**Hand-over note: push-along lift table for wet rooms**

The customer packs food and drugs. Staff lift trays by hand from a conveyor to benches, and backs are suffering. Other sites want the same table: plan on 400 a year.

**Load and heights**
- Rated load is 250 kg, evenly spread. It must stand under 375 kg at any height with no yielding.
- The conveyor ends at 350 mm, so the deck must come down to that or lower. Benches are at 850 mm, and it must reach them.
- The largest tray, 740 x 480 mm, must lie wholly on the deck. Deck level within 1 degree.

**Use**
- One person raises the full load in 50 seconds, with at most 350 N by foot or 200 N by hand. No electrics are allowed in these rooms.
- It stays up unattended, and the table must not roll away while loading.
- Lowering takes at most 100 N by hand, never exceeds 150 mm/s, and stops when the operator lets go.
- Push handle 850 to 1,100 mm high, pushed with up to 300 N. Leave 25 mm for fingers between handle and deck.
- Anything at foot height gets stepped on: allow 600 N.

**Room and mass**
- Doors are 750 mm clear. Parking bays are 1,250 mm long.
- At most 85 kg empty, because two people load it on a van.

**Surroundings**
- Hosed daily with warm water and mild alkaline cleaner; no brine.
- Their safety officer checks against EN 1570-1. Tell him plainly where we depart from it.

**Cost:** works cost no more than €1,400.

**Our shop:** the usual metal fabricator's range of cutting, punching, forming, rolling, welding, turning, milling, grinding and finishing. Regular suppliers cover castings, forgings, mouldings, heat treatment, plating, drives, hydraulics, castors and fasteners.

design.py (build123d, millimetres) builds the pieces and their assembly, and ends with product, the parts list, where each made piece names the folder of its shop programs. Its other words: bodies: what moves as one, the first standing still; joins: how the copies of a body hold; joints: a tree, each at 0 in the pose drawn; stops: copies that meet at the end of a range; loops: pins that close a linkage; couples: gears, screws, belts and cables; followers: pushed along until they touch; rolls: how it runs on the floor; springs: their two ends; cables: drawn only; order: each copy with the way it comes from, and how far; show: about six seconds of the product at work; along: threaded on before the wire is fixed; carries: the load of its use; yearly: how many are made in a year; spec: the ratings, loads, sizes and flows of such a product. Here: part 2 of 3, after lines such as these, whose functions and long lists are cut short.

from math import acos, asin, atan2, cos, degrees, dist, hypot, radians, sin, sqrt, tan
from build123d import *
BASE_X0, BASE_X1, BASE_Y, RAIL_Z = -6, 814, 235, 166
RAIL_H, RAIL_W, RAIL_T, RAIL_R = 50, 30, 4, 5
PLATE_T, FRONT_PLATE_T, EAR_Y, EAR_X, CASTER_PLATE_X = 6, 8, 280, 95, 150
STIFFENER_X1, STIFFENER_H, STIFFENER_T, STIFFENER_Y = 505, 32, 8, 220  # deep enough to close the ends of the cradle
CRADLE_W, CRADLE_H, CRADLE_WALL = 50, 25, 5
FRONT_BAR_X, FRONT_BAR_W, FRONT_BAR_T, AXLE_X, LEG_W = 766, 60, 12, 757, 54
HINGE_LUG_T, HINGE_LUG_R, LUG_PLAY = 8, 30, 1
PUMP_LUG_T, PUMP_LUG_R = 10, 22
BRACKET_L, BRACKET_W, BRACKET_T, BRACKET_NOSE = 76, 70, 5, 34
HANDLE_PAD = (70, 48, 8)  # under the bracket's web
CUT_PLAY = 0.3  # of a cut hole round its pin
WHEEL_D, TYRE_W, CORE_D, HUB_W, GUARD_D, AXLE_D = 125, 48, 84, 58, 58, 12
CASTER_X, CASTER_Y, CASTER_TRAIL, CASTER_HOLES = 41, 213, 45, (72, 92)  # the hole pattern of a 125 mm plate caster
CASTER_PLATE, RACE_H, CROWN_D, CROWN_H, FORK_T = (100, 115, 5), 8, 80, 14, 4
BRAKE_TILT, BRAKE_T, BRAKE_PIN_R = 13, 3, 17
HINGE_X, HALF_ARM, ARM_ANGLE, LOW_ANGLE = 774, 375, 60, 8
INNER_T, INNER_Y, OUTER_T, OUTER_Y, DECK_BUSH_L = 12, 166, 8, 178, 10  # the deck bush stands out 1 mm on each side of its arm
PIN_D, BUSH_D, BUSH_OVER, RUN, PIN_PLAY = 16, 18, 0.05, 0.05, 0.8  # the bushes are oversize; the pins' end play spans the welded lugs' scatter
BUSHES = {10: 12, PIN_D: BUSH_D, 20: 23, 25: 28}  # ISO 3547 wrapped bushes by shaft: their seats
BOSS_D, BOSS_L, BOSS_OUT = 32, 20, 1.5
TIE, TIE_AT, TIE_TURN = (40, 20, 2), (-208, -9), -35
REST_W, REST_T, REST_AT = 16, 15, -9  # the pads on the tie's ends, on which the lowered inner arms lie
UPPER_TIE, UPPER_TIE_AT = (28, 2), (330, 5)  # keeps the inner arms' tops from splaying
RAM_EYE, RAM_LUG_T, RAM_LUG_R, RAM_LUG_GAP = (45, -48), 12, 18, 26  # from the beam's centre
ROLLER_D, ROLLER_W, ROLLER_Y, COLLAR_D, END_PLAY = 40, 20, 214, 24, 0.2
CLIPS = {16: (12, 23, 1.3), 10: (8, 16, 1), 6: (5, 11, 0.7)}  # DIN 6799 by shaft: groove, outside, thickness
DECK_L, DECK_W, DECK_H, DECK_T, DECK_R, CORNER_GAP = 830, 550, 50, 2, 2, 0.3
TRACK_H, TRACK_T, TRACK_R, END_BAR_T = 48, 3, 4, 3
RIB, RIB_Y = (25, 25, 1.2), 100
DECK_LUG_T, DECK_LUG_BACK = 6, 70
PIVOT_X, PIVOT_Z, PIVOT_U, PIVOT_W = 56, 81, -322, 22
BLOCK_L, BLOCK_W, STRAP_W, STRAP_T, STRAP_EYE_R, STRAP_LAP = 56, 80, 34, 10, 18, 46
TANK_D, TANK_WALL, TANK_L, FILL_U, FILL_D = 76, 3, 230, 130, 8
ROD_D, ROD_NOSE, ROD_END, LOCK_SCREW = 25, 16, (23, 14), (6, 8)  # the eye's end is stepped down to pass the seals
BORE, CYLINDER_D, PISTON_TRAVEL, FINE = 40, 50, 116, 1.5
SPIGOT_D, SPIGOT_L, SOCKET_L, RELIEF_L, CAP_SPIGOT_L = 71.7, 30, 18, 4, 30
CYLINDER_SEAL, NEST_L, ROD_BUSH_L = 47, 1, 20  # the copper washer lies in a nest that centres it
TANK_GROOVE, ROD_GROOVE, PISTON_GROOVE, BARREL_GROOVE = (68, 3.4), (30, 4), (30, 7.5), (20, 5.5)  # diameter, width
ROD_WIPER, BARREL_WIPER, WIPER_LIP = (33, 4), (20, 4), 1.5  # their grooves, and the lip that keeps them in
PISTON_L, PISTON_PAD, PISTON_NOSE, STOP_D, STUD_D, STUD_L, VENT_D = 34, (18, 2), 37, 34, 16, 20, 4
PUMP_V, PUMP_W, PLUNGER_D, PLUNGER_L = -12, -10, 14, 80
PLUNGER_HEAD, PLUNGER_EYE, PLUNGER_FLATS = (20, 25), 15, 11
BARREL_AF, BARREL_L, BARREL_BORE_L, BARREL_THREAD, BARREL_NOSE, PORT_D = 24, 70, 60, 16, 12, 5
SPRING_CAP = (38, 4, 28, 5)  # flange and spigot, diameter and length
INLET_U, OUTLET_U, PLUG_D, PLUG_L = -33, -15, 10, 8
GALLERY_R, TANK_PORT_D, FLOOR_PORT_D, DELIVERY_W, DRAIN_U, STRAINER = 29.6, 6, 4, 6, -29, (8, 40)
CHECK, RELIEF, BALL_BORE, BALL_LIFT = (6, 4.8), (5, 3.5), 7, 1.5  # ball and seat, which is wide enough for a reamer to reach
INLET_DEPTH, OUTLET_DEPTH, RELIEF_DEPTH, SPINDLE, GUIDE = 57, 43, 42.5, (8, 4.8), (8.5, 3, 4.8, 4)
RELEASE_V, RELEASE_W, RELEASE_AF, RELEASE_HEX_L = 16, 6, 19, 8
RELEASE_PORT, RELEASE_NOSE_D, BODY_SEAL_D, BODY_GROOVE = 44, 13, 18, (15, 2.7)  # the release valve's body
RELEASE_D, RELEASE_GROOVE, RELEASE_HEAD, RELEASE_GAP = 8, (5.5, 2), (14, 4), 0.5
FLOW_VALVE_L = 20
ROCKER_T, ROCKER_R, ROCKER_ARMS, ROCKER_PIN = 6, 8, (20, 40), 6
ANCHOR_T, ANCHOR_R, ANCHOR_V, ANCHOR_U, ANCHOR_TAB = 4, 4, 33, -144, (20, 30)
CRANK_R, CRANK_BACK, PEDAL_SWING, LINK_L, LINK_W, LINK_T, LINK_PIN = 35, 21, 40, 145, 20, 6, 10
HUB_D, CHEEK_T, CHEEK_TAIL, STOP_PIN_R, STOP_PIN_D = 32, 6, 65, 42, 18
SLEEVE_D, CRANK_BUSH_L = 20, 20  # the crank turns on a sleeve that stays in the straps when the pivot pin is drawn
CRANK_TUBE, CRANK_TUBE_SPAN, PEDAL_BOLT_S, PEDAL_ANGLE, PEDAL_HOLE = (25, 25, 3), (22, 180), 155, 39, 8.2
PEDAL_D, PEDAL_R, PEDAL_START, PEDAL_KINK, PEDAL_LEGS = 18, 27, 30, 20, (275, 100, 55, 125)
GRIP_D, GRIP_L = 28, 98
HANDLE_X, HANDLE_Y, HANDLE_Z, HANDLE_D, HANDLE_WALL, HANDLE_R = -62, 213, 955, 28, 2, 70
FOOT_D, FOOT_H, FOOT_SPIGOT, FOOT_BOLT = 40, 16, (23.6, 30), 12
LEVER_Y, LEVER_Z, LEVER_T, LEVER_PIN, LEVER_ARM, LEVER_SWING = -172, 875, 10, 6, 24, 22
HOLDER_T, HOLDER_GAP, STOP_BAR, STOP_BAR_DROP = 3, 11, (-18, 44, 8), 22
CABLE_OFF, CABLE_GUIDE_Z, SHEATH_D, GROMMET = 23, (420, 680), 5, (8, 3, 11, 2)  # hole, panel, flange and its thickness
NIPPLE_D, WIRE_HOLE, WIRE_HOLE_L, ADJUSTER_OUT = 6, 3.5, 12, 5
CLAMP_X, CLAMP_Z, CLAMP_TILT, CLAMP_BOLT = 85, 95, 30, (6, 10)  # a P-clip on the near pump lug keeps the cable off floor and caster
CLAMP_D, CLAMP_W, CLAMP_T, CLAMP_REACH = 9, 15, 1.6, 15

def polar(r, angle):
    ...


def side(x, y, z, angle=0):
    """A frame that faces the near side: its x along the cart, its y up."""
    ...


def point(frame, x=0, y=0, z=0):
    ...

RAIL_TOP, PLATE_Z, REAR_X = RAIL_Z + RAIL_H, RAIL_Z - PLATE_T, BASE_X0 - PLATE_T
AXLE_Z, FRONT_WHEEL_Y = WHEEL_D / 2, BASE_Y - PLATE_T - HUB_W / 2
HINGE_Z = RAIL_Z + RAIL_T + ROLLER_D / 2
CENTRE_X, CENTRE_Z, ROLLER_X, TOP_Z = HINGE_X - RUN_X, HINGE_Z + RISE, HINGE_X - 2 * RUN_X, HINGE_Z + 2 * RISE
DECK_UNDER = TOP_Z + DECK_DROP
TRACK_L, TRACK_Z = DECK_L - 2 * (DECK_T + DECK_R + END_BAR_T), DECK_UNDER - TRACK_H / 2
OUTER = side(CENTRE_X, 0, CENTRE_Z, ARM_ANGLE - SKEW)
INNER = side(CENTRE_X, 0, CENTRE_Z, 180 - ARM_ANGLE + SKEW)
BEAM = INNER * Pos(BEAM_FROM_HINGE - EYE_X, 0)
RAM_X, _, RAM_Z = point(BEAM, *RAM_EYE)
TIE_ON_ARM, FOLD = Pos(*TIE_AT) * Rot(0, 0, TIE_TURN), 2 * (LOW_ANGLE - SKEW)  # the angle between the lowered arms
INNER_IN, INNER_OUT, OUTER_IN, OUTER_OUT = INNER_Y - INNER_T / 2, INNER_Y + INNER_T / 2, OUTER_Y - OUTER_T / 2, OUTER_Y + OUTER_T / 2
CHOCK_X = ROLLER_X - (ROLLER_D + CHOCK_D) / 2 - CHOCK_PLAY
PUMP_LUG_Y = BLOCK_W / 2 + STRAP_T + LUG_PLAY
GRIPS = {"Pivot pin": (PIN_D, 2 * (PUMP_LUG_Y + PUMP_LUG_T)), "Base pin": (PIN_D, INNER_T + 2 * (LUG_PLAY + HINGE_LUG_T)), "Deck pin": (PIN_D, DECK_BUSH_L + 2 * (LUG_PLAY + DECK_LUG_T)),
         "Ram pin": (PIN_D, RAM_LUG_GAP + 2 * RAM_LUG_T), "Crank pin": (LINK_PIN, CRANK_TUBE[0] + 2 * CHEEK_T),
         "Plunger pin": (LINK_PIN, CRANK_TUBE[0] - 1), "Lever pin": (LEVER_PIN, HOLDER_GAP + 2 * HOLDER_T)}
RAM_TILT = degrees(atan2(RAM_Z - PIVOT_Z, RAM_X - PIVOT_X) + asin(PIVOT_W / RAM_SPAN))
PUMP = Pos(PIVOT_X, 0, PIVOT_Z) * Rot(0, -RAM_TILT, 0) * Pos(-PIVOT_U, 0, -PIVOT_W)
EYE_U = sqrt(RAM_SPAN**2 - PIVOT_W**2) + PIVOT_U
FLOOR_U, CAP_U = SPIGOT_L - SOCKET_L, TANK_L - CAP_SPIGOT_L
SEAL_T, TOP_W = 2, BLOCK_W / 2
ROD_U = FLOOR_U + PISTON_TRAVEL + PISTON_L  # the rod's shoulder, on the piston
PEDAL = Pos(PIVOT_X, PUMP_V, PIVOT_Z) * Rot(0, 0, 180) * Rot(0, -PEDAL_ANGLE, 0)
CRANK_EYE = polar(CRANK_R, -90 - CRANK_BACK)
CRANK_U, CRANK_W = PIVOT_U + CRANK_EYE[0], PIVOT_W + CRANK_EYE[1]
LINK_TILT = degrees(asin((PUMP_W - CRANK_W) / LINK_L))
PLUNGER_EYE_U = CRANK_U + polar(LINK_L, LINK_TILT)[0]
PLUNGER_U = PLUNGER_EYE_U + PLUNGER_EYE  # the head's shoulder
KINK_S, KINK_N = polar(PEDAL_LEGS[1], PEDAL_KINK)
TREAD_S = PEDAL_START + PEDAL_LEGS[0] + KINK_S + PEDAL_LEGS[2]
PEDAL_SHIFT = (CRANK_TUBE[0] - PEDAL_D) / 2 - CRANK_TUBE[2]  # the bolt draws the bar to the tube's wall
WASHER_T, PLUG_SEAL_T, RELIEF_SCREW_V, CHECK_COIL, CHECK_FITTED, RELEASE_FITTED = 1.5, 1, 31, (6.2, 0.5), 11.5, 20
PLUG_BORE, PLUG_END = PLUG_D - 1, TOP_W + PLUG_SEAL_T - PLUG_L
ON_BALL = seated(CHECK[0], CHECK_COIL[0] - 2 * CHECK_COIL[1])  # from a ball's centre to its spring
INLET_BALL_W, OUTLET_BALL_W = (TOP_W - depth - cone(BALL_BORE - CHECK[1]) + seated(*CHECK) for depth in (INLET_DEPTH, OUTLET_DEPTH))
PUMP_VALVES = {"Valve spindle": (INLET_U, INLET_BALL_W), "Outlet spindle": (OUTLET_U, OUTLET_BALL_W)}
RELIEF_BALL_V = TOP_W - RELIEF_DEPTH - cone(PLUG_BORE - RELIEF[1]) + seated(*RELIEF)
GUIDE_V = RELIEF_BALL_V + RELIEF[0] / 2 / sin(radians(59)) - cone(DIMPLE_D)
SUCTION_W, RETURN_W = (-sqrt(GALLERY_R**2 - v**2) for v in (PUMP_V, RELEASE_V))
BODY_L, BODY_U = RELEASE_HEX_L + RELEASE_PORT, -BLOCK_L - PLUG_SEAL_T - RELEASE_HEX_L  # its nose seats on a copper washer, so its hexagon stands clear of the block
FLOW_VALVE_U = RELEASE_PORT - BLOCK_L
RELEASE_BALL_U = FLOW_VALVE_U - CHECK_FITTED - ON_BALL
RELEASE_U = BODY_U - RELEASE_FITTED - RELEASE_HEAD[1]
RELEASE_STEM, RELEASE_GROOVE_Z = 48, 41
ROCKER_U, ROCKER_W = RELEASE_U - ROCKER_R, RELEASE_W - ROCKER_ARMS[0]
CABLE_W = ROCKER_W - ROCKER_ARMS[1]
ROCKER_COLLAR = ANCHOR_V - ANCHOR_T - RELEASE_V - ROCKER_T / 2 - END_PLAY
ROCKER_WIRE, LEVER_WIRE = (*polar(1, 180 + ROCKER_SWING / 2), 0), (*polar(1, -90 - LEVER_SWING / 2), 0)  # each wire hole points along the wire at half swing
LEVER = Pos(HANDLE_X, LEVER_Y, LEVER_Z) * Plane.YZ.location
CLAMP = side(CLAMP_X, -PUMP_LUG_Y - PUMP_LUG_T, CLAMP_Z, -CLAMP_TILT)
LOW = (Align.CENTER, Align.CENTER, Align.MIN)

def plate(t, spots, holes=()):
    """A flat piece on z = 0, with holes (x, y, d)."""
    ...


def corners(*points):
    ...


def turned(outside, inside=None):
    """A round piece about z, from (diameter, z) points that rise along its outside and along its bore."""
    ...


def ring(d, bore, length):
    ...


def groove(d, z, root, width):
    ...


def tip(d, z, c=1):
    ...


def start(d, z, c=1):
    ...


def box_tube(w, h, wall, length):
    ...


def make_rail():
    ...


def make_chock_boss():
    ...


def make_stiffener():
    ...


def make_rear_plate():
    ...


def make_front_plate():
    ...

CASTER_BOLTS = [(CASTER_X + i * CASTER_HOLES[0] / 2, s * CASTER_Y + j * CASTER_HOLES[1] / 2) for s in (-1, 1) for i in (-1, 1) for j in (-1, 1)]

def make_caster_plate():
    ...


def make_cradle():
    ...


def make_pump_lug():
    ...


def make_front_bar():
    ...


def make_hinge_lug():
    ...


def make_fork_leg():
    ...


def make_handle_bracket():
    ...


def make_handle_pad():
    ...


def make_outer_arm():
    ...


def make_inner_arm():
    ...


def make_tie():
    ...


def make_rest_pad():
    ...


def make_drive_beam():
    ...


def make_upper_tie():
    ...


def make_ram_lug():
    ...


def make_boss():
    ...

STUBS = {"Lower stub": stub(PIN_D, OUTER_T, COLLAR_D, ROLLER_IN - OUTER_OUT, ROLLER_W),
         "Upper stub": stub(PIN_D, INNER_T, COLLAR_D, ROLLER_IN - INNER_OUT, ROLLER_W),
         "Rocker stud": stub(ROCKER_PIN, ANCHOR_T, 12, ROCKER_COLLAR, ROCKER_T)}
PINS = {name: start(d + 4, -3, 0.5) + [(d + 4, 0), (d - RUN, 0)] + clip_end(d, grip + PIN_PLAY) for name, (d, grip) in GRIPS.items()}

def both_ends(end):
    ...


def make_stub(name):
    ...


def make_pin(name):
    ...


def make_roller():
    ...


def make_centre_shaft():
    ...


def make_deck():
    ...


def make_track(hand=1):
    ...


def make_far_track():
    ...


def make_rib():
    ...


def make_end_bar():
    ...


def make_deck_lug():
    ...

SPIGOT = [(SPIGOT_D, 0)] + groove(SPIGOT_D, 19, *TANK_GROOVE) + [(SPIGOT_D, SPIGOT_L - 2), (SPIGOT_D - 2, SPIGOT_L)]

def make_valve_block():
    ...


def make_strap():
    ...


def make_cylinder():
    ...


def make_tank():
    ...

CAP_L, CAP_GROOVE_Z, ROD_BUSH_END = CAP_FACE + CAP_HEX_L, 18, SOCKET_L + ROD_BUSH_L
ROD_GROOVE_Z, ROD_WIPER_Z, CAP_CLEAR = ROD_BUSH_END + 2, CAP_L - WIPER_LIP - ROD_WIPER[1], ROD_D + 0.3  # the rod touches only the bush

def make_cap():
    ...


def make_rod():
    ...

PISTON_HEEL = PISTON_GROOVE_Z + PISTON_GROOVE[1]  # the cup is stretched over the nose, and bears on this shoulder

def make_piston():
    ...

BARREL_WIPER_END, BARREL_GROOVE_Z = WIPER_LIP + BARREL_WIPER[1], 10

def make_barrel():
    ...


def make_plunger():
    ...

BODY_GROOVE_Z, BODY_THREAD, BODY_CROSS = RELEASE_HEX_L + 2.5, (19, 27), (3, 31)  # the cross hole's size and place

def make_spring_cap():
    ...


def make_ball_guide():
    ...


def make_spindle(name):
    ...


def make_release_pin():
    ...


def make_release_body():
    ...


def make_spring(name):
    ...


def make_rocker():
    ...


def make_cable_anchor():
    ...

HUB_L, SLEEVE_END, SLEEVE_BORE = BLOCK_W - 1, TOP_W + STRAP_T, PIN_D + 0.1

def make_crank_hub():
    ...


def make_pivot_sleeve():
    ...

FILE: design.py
def make_crank_cheek():
    r = STOP_PIN_D / 2  # two horns straddle the stop pin, and end the pedal's swing both ways
    down = [point(Rot(0, 0, -PEDAL_SWING), *at)[:2] for at in ((STOP_PIN_R + r, -2 * r), (STOP_PIN_R, 0))]
    spots = [(*CRANK_EYE, 12), (*down[0], r), (*down[1], -r), (STOP_PIN_R, 0, -r), (STOP_PIN_R + r, 2 * r, r), (*polar(CHEEK_TAIL, 180 - PEDAL_ANGLE - RAM_TILT), 8)]
    return plate(CHEEK_T, spots, [(0, 0, HUB_D + CUT_PLAY), (*CRANK_EYE, LINK_PIN + 0.2)])


def make_stop_pin():
    return turned([(STOP_PIN_D, 0), (STOP_PIN_D, BLOCK_W)])


CRANK_TUBE_L, CRANK_TUBE_HOLE = CRANK_TUBE_SPAN[1] - CRANK_TUBE_SPAN[0], PEDAL_BOLT_S - CRANK_TUBE_SPAN[0]

def make_crank_tube():
    with BuildPart() as part:
        add(box_tube(*CRANK_TUBE, CRANK_TUBE_L))
        with Locations((0, 0, CRANK_TUBE_HOLE)):  # the bolt's tip lies in the far wall, against the twist of the offset tread
            Cylinder(PEDAL_HOLE / 2, 2 * CRANK_TUBE[1], rotation=(90, 0, 0), mode=Mode.SUBTRACT)
    return part.part


def make_link():
    return plate(LINK_T, [(0, 0, LINK_W / 2), (LINK_L, 0, LINK_W / 2)], [(x, 0, BUSHES[LINK_PIN]) for x in (0, LINK_L)])


def make_pedal_bar():
    knee = PEDAL_START + PEDAL_LEGS[0]
    with BuildPart() as part:
        with BuildLine():
            FilletPolyline((PEDAL_START, 0, 0), (knee, 0, 0), (knee + KINK_S, 0, KINK_N), (TREAD_S, 0, KINK_N), (TREAD_S, PEDAL_LEGS[3], KINK_N), radius=PEDAL_R)
        with BuildSketch(Plane.YZ.offset(PEDAL_START)):
            Circle(PEDAL_D / 2)
        sweep()
        with Locations((PEDAL_BOLT_S, 0, 0)):  # tapped M8
            Cylinder(8 / 2, 2 * PEDAL_D, rotation=(90, 0, 0), mode=Mode.SUBTRACT)
    return part.part


# Handle and lowering lever
HANDLE_H = HANDLE_Z - RAIL_TOP - FOOT_H


def make_handle():
    with BuildPart() as part:
        with BuildLine():
            FilletPolyline((0, -HANDLE_Y, 0), (0, -HANDLE_Y, HANDLE_H), (0, HANDLE_Y, HANDLE_H), (0, HANDLE_Y, 0), radius=HANDLE_R)
        with BuildSketch(), Locations((0, -HANDLE_Y)):
            Circle(HANDLE_D / 2)
            Circle(HANDLE_D / 2 - HANDLE_WALL, mode=Mode.SUBTRACT)
        sweep()
    return part.part


FOOT_L, FOOT_TAP, FOOT_DRILL = FOOT_H + FOOT_SPIGOT[1], 24, 10.2
FOOT = start(FOOT_D, 0, 0.5) + tip(FOOT_D, FOOT_H) + [(FOOT_SPIGOT[0], FOOT_H)] + tip(FOOT_SPIGOT[0], FOOT_L)


def make_handle_foot():
    return turned(FOOT, [(FOOT_BOLT, 0), (FOOT_BOLT, FOOT_TAP), (FOOT_DRILL, FOOT_TAP), (FOOT_DRILL, FOOT_L)])


def make_cable_guide():
    d, t = GROMMET[:2]
    with BuildPart() as part:
        add(plate(t, corners((-d, 0), (d, 0)) + [(0, CABLE_OFF, d)], [(0, CABLE_OFF, d)]))
        Hole(HANDLE_D / 2)
    return part.part


def make_lever_cheek():
    r = HANDLE_R - sqrt(HANDLE_D**2 - HOLDER_GAP**2) / 2  # its edge lies on the inside of the handle's bend
    x, y, foot = HANDLE_R - HANDLE_Y - LEVER_Y, HANDLE_Z - HANDLE_R - LEVER_Z, -STOP_BAR_DROP - STOP_BAR[2]
    spots = [(x - r, foot, 0), (STOP_BAR[1], foot + 4, 4), (STOP_BAR[1] - 4, 8, -6), (STOP_BAR[1] - 2, 34, 10), (STOP_BAR[1] + 8, y + r, 0), (x, y, r)]
    return plate(HOLDER_T, spots, [(0, 0, LEVER_PIN + 0.2)])


def make_cable_stop():
    x0, x1, t = STOP_BAR
    return plate(t, corners((x0, -HOLDER_GAP / 2), (x1, -HOLDER_GAP / 2), (x1, HOLDER_GAP / 2), (x0, HOLDER_GAP / 2)), [(LEVER_ARM, 0, 6)])


def make_lever():
    toe, heel_x = 5 - STOP_BAR_DROP, -18  # the toe rests on the cable stop; squeezed, the heel meets it; the arch between them frees the wire
    heel = (toe - heel_x * sin(radians(LEVER_SWING))) / cos(radians(LEVER_SWING))
    spots = [(heel_x, heel, 5), (LEVER_ARM, -15, -8), (38, toe, 5), (68, -54, -38), (122, -66, 5), (70, -42, 42), (0, 0, 11)]
    with BuildPart() as part:
        add(plate(LEVER_T, spots, [(0, 0, LEVER_PIN), (LEVER_ARM, 0, NIPPLE_D + 0.2)]))
        with Locations(Plane((LEVER_ARM, 0, LEVER_T / 2), z_dir=LEVER_WIRE)):
            Cylinder(WIRE_HOLE / 2, WIRE_HOLE_L, align=LOW, mode=Mode.SUBTRACT)
    return part.part


# Bought parts
HEX = {6: (10, 4, 3), 8: (13, 5.3, 6.8), 12: (18, 7.5, 10.8)}  # across flats, head, nut

def hexagon(af, h):
    with BuildPart() as part:
        with BuildSketch():
            RegularPolygon(af / 2, 6, major_radius=False)
        extrude(amount=h)
        add(turned([(af, 0), (1.17 * af, 0.07 * af), (1.17 * af, h - 0.07 * af), (af, h)]), mode=Mode.INTERSECT)
    return part.part


def make_bolt(d, length):
    with BuildPart() as part:
        add(hexagon(*HEX[d][:2]))
        add(turned(start(d, -length, 0.6) + [(d, 0)]))
    return part.part


def make_nut(d, collar=0):
    af, _, h = HEX[d]
    with BuildPart() as part:
        add(hexagon(af, h))
        if collar:
            add(turned([(0.94 * af, h), (0.8 * af, h + collar)]))
        Hole(d / 2)
    return part.part


def make_clip(shaft):
    root, d, t = CLIPS[shaft]
    with BuildPart() as part:
        with BuildSketch():
            Circle(d / 2)
            Circle(root / 2, mode=Mode.SUBTRACT)
            Rectangle(d, 0.85 * root, align=(Align.MIN, Align.CENTER), mode=Mode.SUBTRACT)
        extrude(amount=t)
    return part.part


def make_bush(length, shaft=PIN_D):
    return ring(BUSHES[shaft] + BUSH_OVER, shaft, length)


def make_cup(bore, d, h):
    """A U-cup: its heel on z = 0, its lips spread toward the oil."""
    mid, lip = (bore + d) / 2, (d - bore) / 3
    return turned([(d - 0.2, 0), (d - 0.2, h / 2), (d + 0.8, h), (d + 0.8 - lip, h), (mid, h / 2)], [(bore + 0.2, 0), (bore + 0.2, h / 2), (bore - 0.8, h), (bore - 0.8 + lip, h)])


def make_wiper(rod, d, h):
    """A wiper ring in its groove: its lip stands out past z = h."""
    return turned([(d + 0.2, 0), (d + 0.2, h), (d - 3, h), (rod + 0.6, h + 3)], [(rod + 1, 0), (rod + 1, h - 1), (rod - 0.6, h + 3)])


def make_strainer():
    """A gauze thimble on a push-in spigot; the gauze is drawn as windows"""
    d, length = STRAINER
    with BuildPart() as part:
        add(turned([(TANK_PORT_D + 0.2, -8), (TANK_PORT_D + 0.2, 0), (d, 0)] + tip(d, length), [(4.5, -8), (4.5, length - 2), (0, length - 2), (0, length)]))
        with Locations((0, 0, length / 2)), PolarLocations(0, 2, angular_range=180):
            Box(d + 1, 3, length - 8, mode=Mode.SUBTRACT)
    return part.part


def make_flow_valve():
    """Its slotted end on z = 0; the screen at its nose and the spool inside stay undrawn."""
    with BuildPart() as part:
        add(turned([(PLUG_D, 0), (PLUG_D, PLUG_L), (PLUG_BORE - 0.5, PLUG_L), (PLUG_BORE - 0.5, FLOW_VALVE_L)], [(FLOOR_PORT_D, 0), (FLOOR_PORT_D, FLOW_VALVE_L)]))
        Box(PLUG_D, 1.6, 2, align=LOW, mode=Mode.SUBTRACT)
    return part.part


def make_o_ring(bore, cord):
    with BuildPart() as part:
        Torus((bore + cord) / 2, cord / 2)
    return part.part


def make_ball(d):
    with BuildPart() as part:
        Sphere(d / 2)
    return part.part


def make_socket_screw(d, length, head=None):
    """A screw plug or set screw: its shank from z = 0 down, a hexagon socket in its top."""
    top = head[1] if head else 0
    with BuildPart() as part:
        add(turned([(d, -length), (d, 0)] + ([(head[0], 0)] + tip(*head, 0.8) if head else [])))
        with BuildSketch(Plane.XY.offset(top)):
            RegularPolygon(d / 4, 6, major_radius=False)
        extrude(amount=-3.5, mode=Mode.SUBTRACT)
    return part.part


def make_fill_plug():
    neck = TANK_WALL + 0.4
    return turned([(FILL_D - 1, -neck - 4.5), (FILL_D + 3, -neck - 0.8), (FILL_D + 3, -neck), (FILL_D + 1, -neck), (FILL_D + 1, 0), (15, 0)] + tip(15, 5))


def make_adjuster():
    return turned([(6, -18), (6, 0), (11, 0), (11, 16), (7, 22)], [(2.5, -18), (2.5, 6), (SHEATH_D + 0.2, 6), (SHEATH_D + 0.2, 22)])

def make_grommet():
    hole, t, d, lip = GROMMET
    return turned(start(d, -lip) + groove(d, 0, hole, t) + tip(d, t + lip), [(SHEATH_D, -lip), (SHEATH_D, t + lip)])


def make_cable_clamp():
    """A P-clip: its legs on z = 0, the cable along x; band and rubber lining are drawn as one"""
    r = CLAMP_W / 2
    with BuildPart() as part:
        add(plate(CLAMP_T, corners((-r, 0), (r, 0)) + [(0, CLAMP_REACH, r)], [(0, CLAMP_REACH, CLAMP_BOLT[0] + 0.4)]))
        with Locations((-r, 0, CLAMP_D / 2)):
            add(ring(CLAMP_D, SHEATH_D, CLAMP_W), rotation=(0, 90, 0))
    return part.part


def make_grip():
    ribs = [p for z in range(8, GRIP_L - 8, 8) for p in groove(GRIP_D, z, GRIP_D - 1.6, 2)]
    return turned(start(GRIP_D, 0) + ribs + tip(GRIP_D, GRIP_L, 3), [(PEDAL_D - 1, 0), (PEDAL_D - 1, GRIP_L - 4), (0, GRIP_L - 4), (0, GRIP_L)])


def make_tyre():
    with BuildPart() as part:
        with BuildSketch(Plane.XZ):
            with BuildLine():
                shoulder = WHEEL_D / 2 - 7
                Polyline((shoulder, -TYRE_W / 2), (CORE_D / 2, -TYRE_W / 2), (CORE_D / 2, TYRE_W / 2), (shoulder, TYRE_W / 2))
                ThreePointArc((shoulder, TYRE_W / 2), (WHEEL_D / 2, 0), (shoulder, -TYRE_W / 2))
            crown = make_face()
            fillet(crown.vertices().group_by(Axis.X)[-1], 10)
        revolve(axis=Axis.Z)
    return part.part


def make_wheel_core():
    return turned(both_ends([(CORE_D, TYRE_W / 2 - 1), (CORE_D - 8, TYRE_W / 2 - 1), (CORE_D - 12, TYRE_W / 2 - 5), (GUARD_D + 4, TYRE_W / 2 - 5), (GUARD_D, TYRE_W / 2 - 1)]), both_ends([(20.1, TYRE_W / 2 - 1)]))


def make_wheel_hub():
    z = TYRE_W / 2 - 0.5
    return turned(both_ends([(20, z), (GUARD_D, z), (GUARD_D - 2, z + 2), (46, z + 2), (44, z + 1), (40, z + 1), (36, z + 4), (24, z + 4), (22, HUB_W / 2)]), both_ends([(AXLE_D + 0.2, HUB_W / 2)]))


CROWN_Z = PLATE_Z - CASTER_PLATE[2] - RACE_H
FORK_Y = HUB_W / 2 + FORK_T


def make_caster_mount():
    with BuildPart() as part:
        with BuildSketch(Plane.XY.offset(PLATE_Z)):
            RectangleRounded(*CASTER_PLATE[:2], 10)
            with GridLocations(*CASTER_HOLES, 2, 2):
                Circle(9 / 2, mode=Mode.SUBTRACT)
        extrude(amount=-CASTER_PLATE[2])
        add(turned([(CROWN_D - 10, CROWN_Z), (CROWN_D - 4, CROWN_Z + RACE_H)]))
    return part.part


def make_caster_fork():
    axle = side(-CASTER_TRAIL, -FORK_Y, AXLE_Z)
    with BuildPart() as part:
        add(turned([(CROWN_D, CROWN_Z - CROWN_H)] + tip(CROWN_D, CROWN_Z, 3)))
        for y in (FORK_Y, FORK_T - FORK_Y):
            with Locations(side(0, y, 0)):
                add(plate(FORK_T, [(-CASTER_TRAIL, AXLE_Z, 23), (6, AXLE_Z + 18, 0), (28, CROWN_Z - 6, 0), (-32, CROWN_Z - 6, 0)]))
        with Locations(axle):
            Cylinder(9, BRAKE_T + 1, align=LOW)
            with Locations(polar(BRAKE_PIN_R, 90)):
                Cylinder(2.5, BRAKE_T + 1, align=LOW)
            with Locations((12, 44)):
                Box(22, 6, 6, align=LOW)
            Cylinder(AXLE_D / 2 + 0.25, 5 * FORK_Y, mode=Mode.SUBTRACT)
    return part.part


def make_brake_rocker():
    with BuildPart() as part:
        add(plate(BRAKE_T, [(-70, 12, 0), (-70, 9, 0), (-20, 10, 36), (20, 10, 36), (70, 9, 0), (70, 12, 0), (40, 12, 0), (32, 15, 7), (22, 20, -2), (0, 0, 23), (-30, 17, -5)], [(0, 0, 18.4)]))
        with BuildSketch():
            SlotArc(Edge.make_circle(BRAKE_PIN_R, start_angle=90 - BRAKE_TILT, end_angle=90 + BRAKE_TILT), 5)
        extrude(amount=BRAKE_T, mode=Mode.SUBTRACT)
        with Locations((-54, 10.5), (54, 10.5)):
            Box(32, 3, 20, align=LOW)
        with Locations((20, -23)):
            Box(30, 3, 9, align=LOW)
    return part.part


def on_ram(u, v=0, w=0):
    return PUMP * Pos(u, v, w) * Rot(0, 90, 0)


def outward(x, y, z):
    """A frame whose z points away from the cart's middle, and whose x points down."""
    return Pos(x, y, z) * Rot(-90 if y > 0 else 90, 0, 0) * Rot(0, 0, 90 if y > 0 else -90)


SIDES = (-1, 1)
WHEELS = [(AXLE_X, s * FRONT_WHEEL_Y, AXLE_Z) for s in SIDES] + [(CASTER_X - CASTER_TRAIL, s * CASTER_Y, AXLE_Z) for s in SIDES]
ROLLERS = [(ROLLER_X, s * ROLLER_Y, z) for z in (HINGE_Z, TOP_Z) for s in SIDES]
CRANK_AT, PLUNGER_AT = point(PUMP, CRANK_U, PUMP_V, CRANK_W), point(PUMP, PLUNGER_EYE_U, PUMP_V, PUMP_W)
ROCKER_STUD = PUMP * side(ROCKER_U, ANCHOR_V - ANCHOR_T, ROCKER_W, -90)
LINKS = [PUMP * side(CRANK_U, PUMP_V + s * (GRIPS["Plunger pin"][1] - LINK_T) / 2 + LINK_T / 2, CRANK_W, LINK_TILT) for s in SIDES]
BARREL_AT, BODY_AT = on_ram(-BLOCK_L - WASHER_T - BARREL_L, PUMP_V, PUMP_W), on_ram(BODY_U, RELEASE_V, RELEASE_W)
RELIEF_AT = PUMP * Plane((INLET_U, 0, PUMP_W), z_dir=(0, 1, 0)).location
PLUG_AT = [*[PUMP * Pos(u, PUMP_V, TOP_W) for u in (INLET_U, OUTLET_U)], RELIEF_AT * Pos(0, 0, TOP_W), PUMP * Pos(DRAIN_U, RELEASE_V, -TOP_W) * Rot(180, 0, 0)]
# Each pin's frame: z = 0 under its head
PIN_AT = {"Base pin": [outward(HINGE_X, s * (INNER_Y - GRIPS["Base pin"][1] / 2), HINGE_Z) for s in SIDES],
          "Deck pin": [outward(HINGE_X, s * (OUTER_Y - GRIPS["Deck pin"][1] / 2), TOP_Z) * Rot(0, 0, 180) for s in SIDES],
          **{name: [side(x, y + GRIPS[name][1] / 2, z, turn)] for name, (x, y, z), turn in (("Ram pin", (RAM_X, 0, RAM_Z), -90), ("Pivot pin", (PIVOT_X, 0, PIVOT_Z), 90), ("Crank pin", CRANK_AT, 90), ("Plunger pin", PLUNGER_AT, 90))},
          "Lever pin": [LEVER * Pos(0, 0, -GRIPS["Lever pin"][1] / 2) * Rot(0, 0, 180)]}
CLIP_AT = {name: [at * Pos(0, 0, GRIPS[name][1] + PIN_PLAY) for at in frames] for name, frames in PIN_AT.items()}

if __name__ == "__main__":
    rail, stiffener, pump_lug, hinge_lug, leg, bracket = make_rail(), make_stiffener(), make_pump_lug(), make_hinge_lug(), make_fork_leg(), make_handle_bracket()
    outer_arm, inner_arm, ram_lug, boss, roller = make_outer_arm(), make_inner_arm(), make_ram_lug(), make_boss(), make_roller()
    rib, end_bar, deck_lug, strap, cheek, link = make_rib(), make_end_bar(), make_deck_lug(), make_strap(), make_crank_cheek(), make_link()
    foot, guide, lever_cheek, check_spring = make_handle_foot(), make_cable_guide(), make_lever_cheek(), make_spring("Check spring")
    tyre, core, hub, mount, fork, brake = make_tyre(), make_wheel_core(), make_wheel_hub(), make_caster_mount(), make_caster_fork(), make_brake_rocker()
    axle, axle_nut, m8_bolt, caster_nut = make_bolt(AXLE_D, 90), make_nut(AXLE_D, 3.6), make_bolt(8, 25), make_nut(8, 2.4)
    pins, stubs, clips = {n: make_pin(n) for n in PINS}, {n: make_stub(n) for n in STUBS}, {d: make_clip(d) for d in CLIPS}
    long_bush, plug, adjuster = make_bush(ROLLER_W), make_socket_screw(PLUG_D, PLUG_L, (14, 3)), make_adjuster()
    link_bush, lock_screw, pad = make_bush(LINK_T, LINK_PIN), make_socket_screw(*LOCK_SCREW), make_handle_pad()
    handle_seat = RAIL_TOP - BRACKET_T - HANDLE_PAD[2] - 2.5
    anchor_end = PUMP * Pos(ANCHOR_U, RELEASE_V, CABLE_W) * Rot(0, -90, 0)
    lever_end = LEVER * Pos(LEVER_ARM, -STOP_BAR_DROP - STOP_BAR[2]) * Rot(90, 0, 0)
    assembly = Compound(children=[
        *[Pos((BASE_X0 + BASE_X1) / 2, s * BASE_Y, RAIL_Z + RAIL_H / 2) * Rot(90 * s, 0, 0) * rail for s in SIDES],  # Rail
        *[outward(CHOCK_X, s * BASE_Y, RAIL_Z + RAIL_H / 2) * make_chock_boss() for s in SIDES],  # Chock boss
        *[side(0, s * (STIFFENER_Y + STIFFENER_T / 2) + STIFFENER_T / 2, RAIL_Z) * stiffener for s in SIDES],  # Stiffener
        Pos(REAR_X, 0, 0) * Plane.YZ.location * make_rear_plate(),  # Rear plate-1
        Pos(BASE_X1, 0, 0) * Plane.YZ.location * make_front_plate(),  # Front plate-1
        Pos(0, 0, PLATE_Z) * make_caster_plate(),  # Caster plate-1
        side(EAR_X + CRADLE_W / 2, STIFFENER_Y, PLATE_Z - CRADLE_H / 2) * make_cradle(),  # Cradle-1
        *[side(0, s * (PUMP_LUG_Y + PUMP_LUG_T / 2) + PUMP_LUG_T / 2, 0) * pump_lug for s in SIDES],  # Pump lug
        *[outward(PIVOT_X, s * PUMP_LUG_Y, PIVOT_Z) * make_bush(PUMP_LUG_T) for s in SIDES],  # Pivot bush
        side(FRONT_BAR_X, BASE_Y, RAIL_Z - FRONT_BAR_T / 2) * make_front_bar(),  # Front bar-1
        *[side(HINGE_X, s * INNER_Y + k * (GRIPS["Base pin"][1] - HINGE_LUG_T) / 2 + HINGE_LUG_T / 2, HINGE_Z) * hinge_lug for s in SIDES for k in (-s, s)],  # Hinge lug
        *[side(FRONT_BAR_X, s * FRONT_WHEEL_Y + k * (HUB_W + PLATE_T) / 2 + PLATE_T / 2, AXLE_Z) * leg for s in SIDES for k in (-s, s)],  # Fork leg
        *[Pos(REAR_X - BRACKET_L / 2, s * HANDLE_Y, RAIL_TOP) * Rot(180, 0, 0) * bracket for s in SIDES],  # Handle bracket
        *[Pos(REAR_X - BRACKET_L / 2, s * HANDLE_Y, RAIL_TOP - BRACKET_T) * Rot(180, 0, 0) * pad for s in SIDES],  # Handle pad
        *[side(*at) * tyre for at in WHEELS],  # Tyre
        *[side(*at) * core for at in WHEELS],  # Wheel core
        *[side(*at) * hub for at in WHEELS],  # Wheel hub
        *[outward(AXLE_X, s * BASE_Y, AXLE_Z) * axle for s in SIDES],  # Axle bolt
        *[Pos(x, y + FORK_Y, z) * Rot(-90, 0, 0) * axle for x, y, z in WHEELS[2:]],  # Axle bolt
        *[outward(AXLE_X, s * (BASE_Y - HUB_W - 2 * PLATE_T), AXLE_Z) * Rot(180, 0, 0) * axle_nut for s in SIDES],  # Axle nut
        *[side(x, y - FORK_Y - BRAKE_T - 1, z) * axle_nut for x, y, z in WHEELS[2:]],  # Axle nut
        *[Pos(CASTER_X, s * CASTER_Y) * mount for s in SIDES],  # Caster mount
        *[Pos(CASTER_X, s * CASTER_Y) * fork for s in SIDES],  # Caster fork
        *[side(x, y - FORK_Y - 0.5, z, -BRAKE_TILT) * brake for x, y, z in WHEELS[2:]],  # Brake rocker
        *[Pos(x, y, RAIL_Z) * Rot(0, 0, 30) * m8_bolt for x, y in CASTER_BOLTS],  # Caster bolt
        *[Pos(x, y, PLATE_Z - CASTER_PLATE[2]) * Rot(180, 0, 0) * caster_nut for x, y in CASTER_BOLTS],  # Caster nut
        *[OUTER * Pos(0, 0, -s * OUTER_Y - OUTER_T / 2) * outer_arm for s in SIDES],  # Outer arm
        OUTER * TIE_ON_ARM * Pos(0, 0, -OUTER_IN) * make_tie(),  # Tie-1
        *[OUTER * TIE_ON_ARM * Pos(REST_AT, TIE[1] / 2, -s * (OUTER_IN - REST_T / 2) - REST_T / 2) * make_rest_pad() for s in SIDES],  # Rest pad
        *[outward(ROLLER_X, s * OUTER_OUT, HINGE_Z) * stubs["Lower stub"] for s in SIDES],  # Lower stub
        *[INNER * Pos(0, 0, -s * INNER_Y - INNER_T / 2) * inner_arm for s in SIDES],  # Inner arm
        BEAM * Pos(0, 0, -INNER_IN) * make_drive_beam(),  # Drive beam-1
        INNER * Pos(*UPPER_TIE_AT, -INNER_IN) * make_upper_tie(),  # Upper tie-1

        *[BEAM * Pos(0, 0, -s * (RAM_LUG_GAP + RAM_LUG_T) / 2 - RAM_LUG_T / 2) * ram_lug for s in SIDES],  # Ram lug
        *[outward(RAM_X, s * RAM_LUG_GAP / 2, RAM_Z) * make_bush(RAM_LUG_T) for s in SIDES],  # Ram bush
        *[outward(CENTRE_X, s * (INNER_OUT + BOSS_OUT - BOSS_L), CENTRE_Z) * boss for s in SIDES],  # Boss
        *[outward(ROLLER_X, s * INNER_OUT, TOP_Z) * stubs["Upper stub"] for s in SIDES],  # Upper stub
        *[outward(*at) * Pos(0, 0, -ROLLER_W / 2) * roller for at in ROLLERS],  # Roller
        *[outward(*at) * Pos(0, 0, -ROLLER_W / 2) * long_bush for at in ROLLERS],  # Long bush
        *[outward(CENTRE_X, s * (INNER_OUT + BOSS_OUT - BOSS_L), CENTRE_Z) * long_bush for s in SIDES],  # Long bush
        *[outward(HINGE_X, s * INNER_IN, HINGE_Z) * make_bush(INNER_T) for s in SIDES],  # Base bush
        *[outward(HINGE_X, s * (OUTER_Y - DECK_BUSH_L / 2), TOP_Z) * make_bush(DECK_BUSH_L) for s in SIDES],  # Deck bush
        side(CENTRE_X, 0, CENTRE_Z) * make_centre_shaft(),  # Centre shaft-1
        *[at * pins["Base pin"] for at in PIN_AT["Base pin"]],  # Base pin
        *[at * pins["Deck pin"] for at in PIN_AT["Deck pin"]],  # Deck pin
        PIN_AT["Ram pin"][0] * pins["Ram pin"],  # Ram pin-1
        *[outward(*at) * Pos(0, 0, ROLLER_W / 2 + END_PLAY) * clips[PIN_D] for at in ROLLERS],  # Large clip
        *[outward(CENTRE_X, s * (OUTER_OUT + PIN_PLAY), CENTRE_Z) * clips[PIN_D] for s in SIDES],  # Large clip
        *[at * clips[PIN_D] for name in ("Base pin", "Deck pin", "Ram pin", "Pivot pin") for at in CLIP_AT[name]],  # Large clip
        Pos(DECK_L / 2, 0, DECK_UNDER + DECK_T) * Rot(180, 0, 0) * make_deck(),  # Deck-1
        Pos(DECK_L / 2, -BASE_Y, TRACK_Z) * Rot(-90, 0, 0) * make_track(),  # Track-1
        Pos(DECK_L / 2, BASE_Y, TRACK_Z) * Rot(90, 0, 0) * make_far_track(),  # Far track-1
        *[Pos((DECK_L + s * (TRACK_L + END_BAR_T) - END_BAR_T) / 2, 0, DECK_UNDER) * Plane.YZ.location * end_bar for s in SIDES],  # End bar
        *[Pos((DECK_L - TRACK_L) / 2, s * RIB_Y, DECK_UNDER - RIB[1] / 2) * Rot(0, 90, 0) * rib for s in (-1, 0, 1)],  # Rib
        *[side(HINGE_X, s * OUTER_Y + k * (GRIPS["Deck pin"][1] - DECK_LUG_T) / 2 + DECK_LUG_T / 2, TOP_Z) * deck_lug for s in SIDES for k in (-s, s)],  # Deck lug
        PUMP * make_valve_block(),  # Valve block-1
        *[PUMP * side(PIVOT_U, s * (TOP_W + STRAP_T / 2) + STRAP_T / 2, PIVOT_W) * strap for s in SIDES],  # Strap
        on_ram(FLOOR_U) * ring(CYLINDER_SEAL, BORE, SEAL_T),  # Cylinder washer-1

        on_ram(FLOOR_U + SEAL_T) * make_cylinder(),  # Cylinder-1
        on_ram(0) * make_tank(),  # Tank-1
        on_ram(CAP_U) * make_cap(),  # Cap-1
        *[on_ram(u + TANK_GROOVE[1] / 2) * make_o_ring(TANK_GROOVE[0], 2.5) for u in (SPIGOT[1][1], CAP_U + CAP_GROOVE_Z)],  # Tank seal
        on_ram(CAP_U + ROD_GROOVE_Z + ROD_GROOVE[1] / 2) * make_o_ring(ROD_GROOVE[0] - 6, 3),  # Rod seal-1
        on_ram(CAP_U + SOCKET_L) * make_bush(ROD_BUSH_L, ROD_D),  # Rod bush-1
        on_ram(CAP_U + ROD_WIPER_Z) * make_wiper(ROD_D, *ROD_WIPER),  # Rod wiper-1
        on_ram(SPIGOT_L, PUMP_V, SUCTION_W) * make_strainer(),  # Strainer-1
        PUMP * Pos(FILL_U, 0, TANK_D / 2) * make_fill_plug(),  # Fill plug-1
        on_ram(ROD_U) * make_rod(),  # Rod-1
        on_ram(EYE_U + (PIN_D - RUN) / 2 + LOCK_SCREW[1]) * lock_screw,  # Lock screw-1
        on_ram(ROD_U - PISTON_L) * make_piston(),  # Piston-1
        on_ram(ROD_U - PISTON_L + PISTON_HEEL) * Rot(180, 0, 0) * make_cup(PISTON_GROOVE[0], BORE, PISTON_GROOVE[1] - 0.5),  # Piston seal-1
        on_ram(-BLOCK_L - WASHER_T, PUMP_V, PUMP_W) * ring(22, BARREL_THREAD + 0.2, WASHER_T),  # Barrel washer-1
        BARREL_AT * make_barrel(),  # Barrel-1
        on_ram(PLUNGER_U, PUMP_V, PUMP_W) * make_plunger(),  # Plunger-1
        BARREL_AT * Pos(0, 0, BARREL_GROOVE_Z) * make_cup(PLUNGER_D, BARREL_GROOVE[0], BARREL_GROOVE[1] - 0.5),  # Plunger seal-1
        BARREL_AT * Pos(0, 0, BARREL_WIPER_END) * Rot(180, 0, 0) * make_wiper(PLUNGER_D, *BARREL_WIPER),  # Plunger wiper-1
        on_ram(PLUNGER_U, PUMP_V, PUMP_W) * make_spring_cap(),  # Spring cap-1
        on_ram(PLUNGER_U + SPRING_CAP[1], PUMP_V, PUMP_W) * make_spring("Pump spring"),  # Pump spring-1
        *[PUMP * Pos(u, PUMP_V, w) * make_ball(CHECK[0]) for u, w in PUMP_VALVES.values()],  # Check ball
        *[PUMP * Pos(u, PUMP_V, w + ON_BALL) * check_spring for u, w in PUMP_VALVES.values()],  # Check spring
        PUMP * Pos(INLET_U, PUMP_V, INLET_BALL_W + ON_BALL + CHECK_FITTED) * Rot(180, 0, 0) * make_spindle("Valve spindle"),  # Valve spindle-1
        PUMP * Pos(OUTLET_U, PUMP_V, OUTLET_BALL_W + ON_BALL + CHECK_FITTED) * Rot(180, 0, 0) * make_spindle("Outlet spindle"),  # Outlet spindle-1
        RELIEF_AT * Pos(0, 0, RELIEF_BALL_V) * make_ball(RELIEF[0]),  # Relief ball-1
        RELIEF_AT * Pos(0, 0, GUIDE_V) * make_ball_guide(),  # Ball guide-1
        RELIEF_AT * Pos(0, 0, GUIDE_V + GUIDE[1]) * make_spring("Relief spring"),  # Relief spring-1
        RELIEF_AT * Pos(0, 0, RELIEF_SCREW_V) * make_socket_screw(PLUG_D, PLUG_L),  # Valve screw-1
        *[at * ring(14, PLUG_D + 0.2, PLUG_SEAL_T) for at in PLUG_AT + [BODY_AT * Pos(0, 0, BODY_L)]],  # Plug washer
        *[at * Pos(0, 0, PLUG_SEAL_T) * plug for at in PLUG_AT],  # Valve plug
        on_ram(FLOW_VALVE_U, RELEASE_V, RELEASE_W) * make_flow_valve(),  # Flow valve-1
        BODY_AT * make_release_body(),  # Release body-1
        BODY_AT * Pos(0, 0, BODY_GROOVE_Z + BODY_GROOVE[1] / 2) * make_o_ring(BODY_GROOVE[0], 2),  # Body seal-1
        on_ram(RELEASE_BALL_U, RELEASE_V, RELEASE_W) * make_ball(CHECK[0]),  # Check ball-3
        on_ram(RELEASE_BALL_U + ON_BALL, RELEASE_V, RELEASE_W) * check_spring,  # Check spring-3
        on_ram(RELEASE_U, RELEASE_V, RELEASE_W) * make_release_pin(),  # Release pin-1
        on_ram(RELEASE_U + RELEASE_GROOVE_Z + RELEASE_GROOVE[1] / 2, RELEASE_V, RELEASE_W) * make_o_ring(RELEASE_GROOVE[0], 1.5),  # Release seal-1
        on_ram(RELEASE_U + RELEASE_HEAD[1], RELEASE_V, RELEASE_W) * make_spring("Release spring"),  # Release spring-1
        PUMP * side(0, ANCHOR_V, 0) * make_cable_anchor(),  # Cable anchor-1
        ROCKER_STUD * stubs["Rocker stud"],  # Rocker stud-1
        PUMP * side(ROCKER_U, RELEASE_V + ROCKER_T / 2, ROCKER_W) * make_rocker(),  # Rocker-1
        ROCKER_STUD * Pos(0, 0, ROCKER_COLLAR + ROCKER_T + 2 * END_PLAY) * Rot(0, 0, 180) * clips[ROCKER_PIN],  # Small clip-1
        PIN_AT["Pivot pin"][0] * pins["Pivot pin"],  # Pivot pin-1
        PUMP * side(PIVOT_U + STOP_PIN_R, TOP_W, PIVOT_W) * make_stop_pin(),  # Stop pin-1
        side(PIVOT_X, HUB_L / 2, PIVOT_Z) * make_crank_hub(),  # Crank hub-1
        *[outward(PIVOT_X, s * (HUB_L / 2 - CRANK_BUSH_L), PIVOT_Z) * make_bush(CRANK_BUSH_L, SLEEVE_D) for s in SIDES],  # Crank bush
        side(PIVOT_X, 0, PIVOT_Z) * make_pivot_sleeve(),  # Pivot sleeve-1
        *[on_ram(PIVOT_U - (SLEEVE_D - RUN) / 2 - LOCK_SCREW[1], s * (TOP_W + STRAP_T / 2), PIVOT_W) * Rot(180, 0, 0) * lock_screw for s in SIDES],  # Lock screw
        *[PUMP * side(PIVOT_U, PUMP_V + s * (CRANK_TUBE[0] + CHEEK_T) / 2 + CHEEK_T / 2, PIVOT_W) * cheek for s in SIDES],  # Crank cheek
        PEDAL * Pos(CRANK_TUBE_SPAN[0], 0, 0) * Rot(0, 90, 0) * make_crank_tube(),  # Crank tube-1
        *[at * link for at in LINKS],  # Link
        *[at * Pos(x, 0) * link_bush for at in LINKS for x in (0, LINK_L)],  # Link bush
        side(*CRANK_AT) * Pos(0, 0, -PLUNGER_FLATS / 2) * ring(16, LINK_PIN + 0.5, PLUNGER_FLATS),  # Link spacer-1
        PIN_AT["Crank pin"][0] * pins["Crank pin"],  # Crank pin-1
        PIN_AT["Plunger pin"][0] * pins["Plunger pin"],  # Plunger pin-1
        *[CLIP_AT[name][0] * clips[LINK_PIN] for name in ("Crank pin", "Plunger pin")],  # Link clip
        PEDAL * Pos(0, PEDAL_SHIFT, 0) * make_pedal_bar(),  # Pedal bar-1
        PEDAL * Pos(PEDAL_BOLT_S, CRANK_TUBE[0] / 2, 0) * Rot(-90, 0, 0) * m8_bolt,  # Pedal bolt-1
        PEDAL * Pos(TREAD_S, PEDAL_SHIFT + PEDAL_LEGS[3] + 4 - GRIP_L, KINK_N) * Rot(-90, 0, 0) * make_grip(),  # Pedal grip-1
        Pos(HANDLE_X, 0, RAIL_TOP + FOOT_H) * make_handle(),  # Handle-1
        *[Pos(HANDLE_X, s * HANDLE_Y, RAIL_TOP) * foot for s in SIDES],  # Handle foot
        *[Pos(HANDLE_X, s * HANDLE_Y, handle_seat) * ring(24, FOOT_BOLT + 1, 2.5) for s in SIDES],  # Handle washer
        *[Pos(HANDLE_X, s * HANDLE_Y, handle_seat) * Rot(180, 0, 0) * make_bolt(FOOT_BOLT, 35) for s in SIDES],  # Handle bolt
        *[Pos(HANDLE_X, -HANDLE_Y, z) * guide for z in CABLE_GUIDE_Z],  # Cable guide
        *[Pos(HANDLE_X, CABLE_OFF - HANDLE_Y, z) * make_grommet() for z in CABLE_GUIDE_Z],  # Grommet
        *[LEVER * Pos(0, 0, s * (HOLDER_GAP + HOLDER_T) / 2 - HOLDER_T / 2) * lever_cheek for s in SIDES],  # Lever cheek
        LEVER * Pos(0, -STOP_BAR_DROP) * Rot(90, 0, 0) * make_cable_stop(),  # Cable stop-1

        LEVER * Pos(0, 0, -LEVER_T / 2) * make_lever(),  # Lever-1
        PIN_AT["Lever pin"][0] * pins["Lever pin"],  # Lever pin-1
        CLIP_AT["Lever pin"][0] * clips[LEVER_PIN],  # Small clip-2
        *[at * Pos(0, 0, ADJUSTER_OUT) * adjuster for at in (lever_end, anchor_end)],  # Cable adjuster
        *[at * make_nut(6) for at in (lever_end, anchor_end, anchor_end * Pos(0, 0, -ANCHOR_T - HEX[6][2]))],  # Adjuster nut
        *[at * Pos(0, 0, -NIPPLE_D / 2) * turned([(NIPPLE_D, 0), (NIPPLE_D, NIPPLE_D)]) for at in (LEVER * Pos(LEVER_ARM, 0), PUMP * side(ROCKER_U, RELEASE_V, CABLE_W))],  # Cable nipple
        CLAMP * make_cable_clamp(),  # Cable clamp-1
        CLAMP * Pos(0, CLAMP_REACH, CLAMP_T) * make_bolt(*CLAMP_BOLT),  # Clamp bolt-1
    ])


def copies(name, *numbers):
    return [f"{name}-{n}" for n in numbers]


def one(*names):
    return [f"{name}-1" for name in names]


def two(*names):
    return [f"{name}-{n}" for name in names for n in (1, 2)]


def made(name, material="stainless steel 304", finish="stainless steel", **more):
    return {name: {"folder": name.lower().replace(" ", "_"), "material": material, "finish": finish, **more}}


def bought(name, what, material="stainless steel 304", finish="stainless steel", **more):
    return {name: {"bought": what, "material": material, "finish": finish, **more}}


def thread(male, d, pitch, z0, z1):
    return {"male": male, "d": d, "pitch": pitch, "from": [0, 0, z0], "to": [0, 0, z1]}


def put(what, way=None, travel=60, **more):
    return {"put": [what] if isinstance(what, str) else what, **({"from": way, "travel": travel} if way else {}), **more}


def hinge(name, on, at, axis=(0, -1, 0), moves=None, **more):
    return {"name": name, "type": "hinge", "on": on, "moves": moves or name, "at": at, "axis": axis, **more}


def slide(name, at, axis, moves=None, **more):
    return {"name": name, "type": "slide", "on": "pump", "moves": moves or name, "at": point(PUMP, *at), "axis": axis, **more}


def spring(copy, body, fixed, moving):
    return {"copy": copy, "from": ["pump", point(PUMP, *fixed)], "to": [body, point(PUMP, *moving)]}


def minus(way):
    return [-c for c in way]


def clip_on(copy, frame):
    return put(copy, minus(frame.x_axis.direction), 25)


X, Y, Z = (1, 0, 0), (0, 1, 0), (0, 0, 1)
U, W, ALONG_PEDAL = (tuple(axis.direction) for axis in (PUMP.x_axis, PUMP.z_axis, PEDAL.x_axis))
OUT = {1: minus(Y), 2: Y}
TRACKS, RIBS = one("Track", "Far track"), copies("Rib", 1, 2, 3)
WHEEL, CASTER, BUSH = "wheel 125 x 50, polyurethane on polyamide, ball bearings", "stainless swivel caster frame 125, side brake", "PTFE-lined bronze bush "
WELDED = ["Rail", "Stiffener", "Rear plate", "Front plate", "Caster plate", "Cradle", "Pump lug", "Front bar", "Hinge lug", "Fork leg", "Handle bracket", "Outer arm", "Tie",
          "Lower stub", "Inner arm", "Drive beam", "Ram lug", "Boss", "Upper stub", "Deck", "Track", "Far track", "Rib", "End bar", "Deck lug", "Strap", "Cable anchor", "Rocker stud", "Crank hub",
          "Crank cheek", "Crank tube", "Handle foot", "Cable guide", "Cable stop", "Handle pad", "Rest pad", "Upper tie", "Chock boss"]
pieces = {}
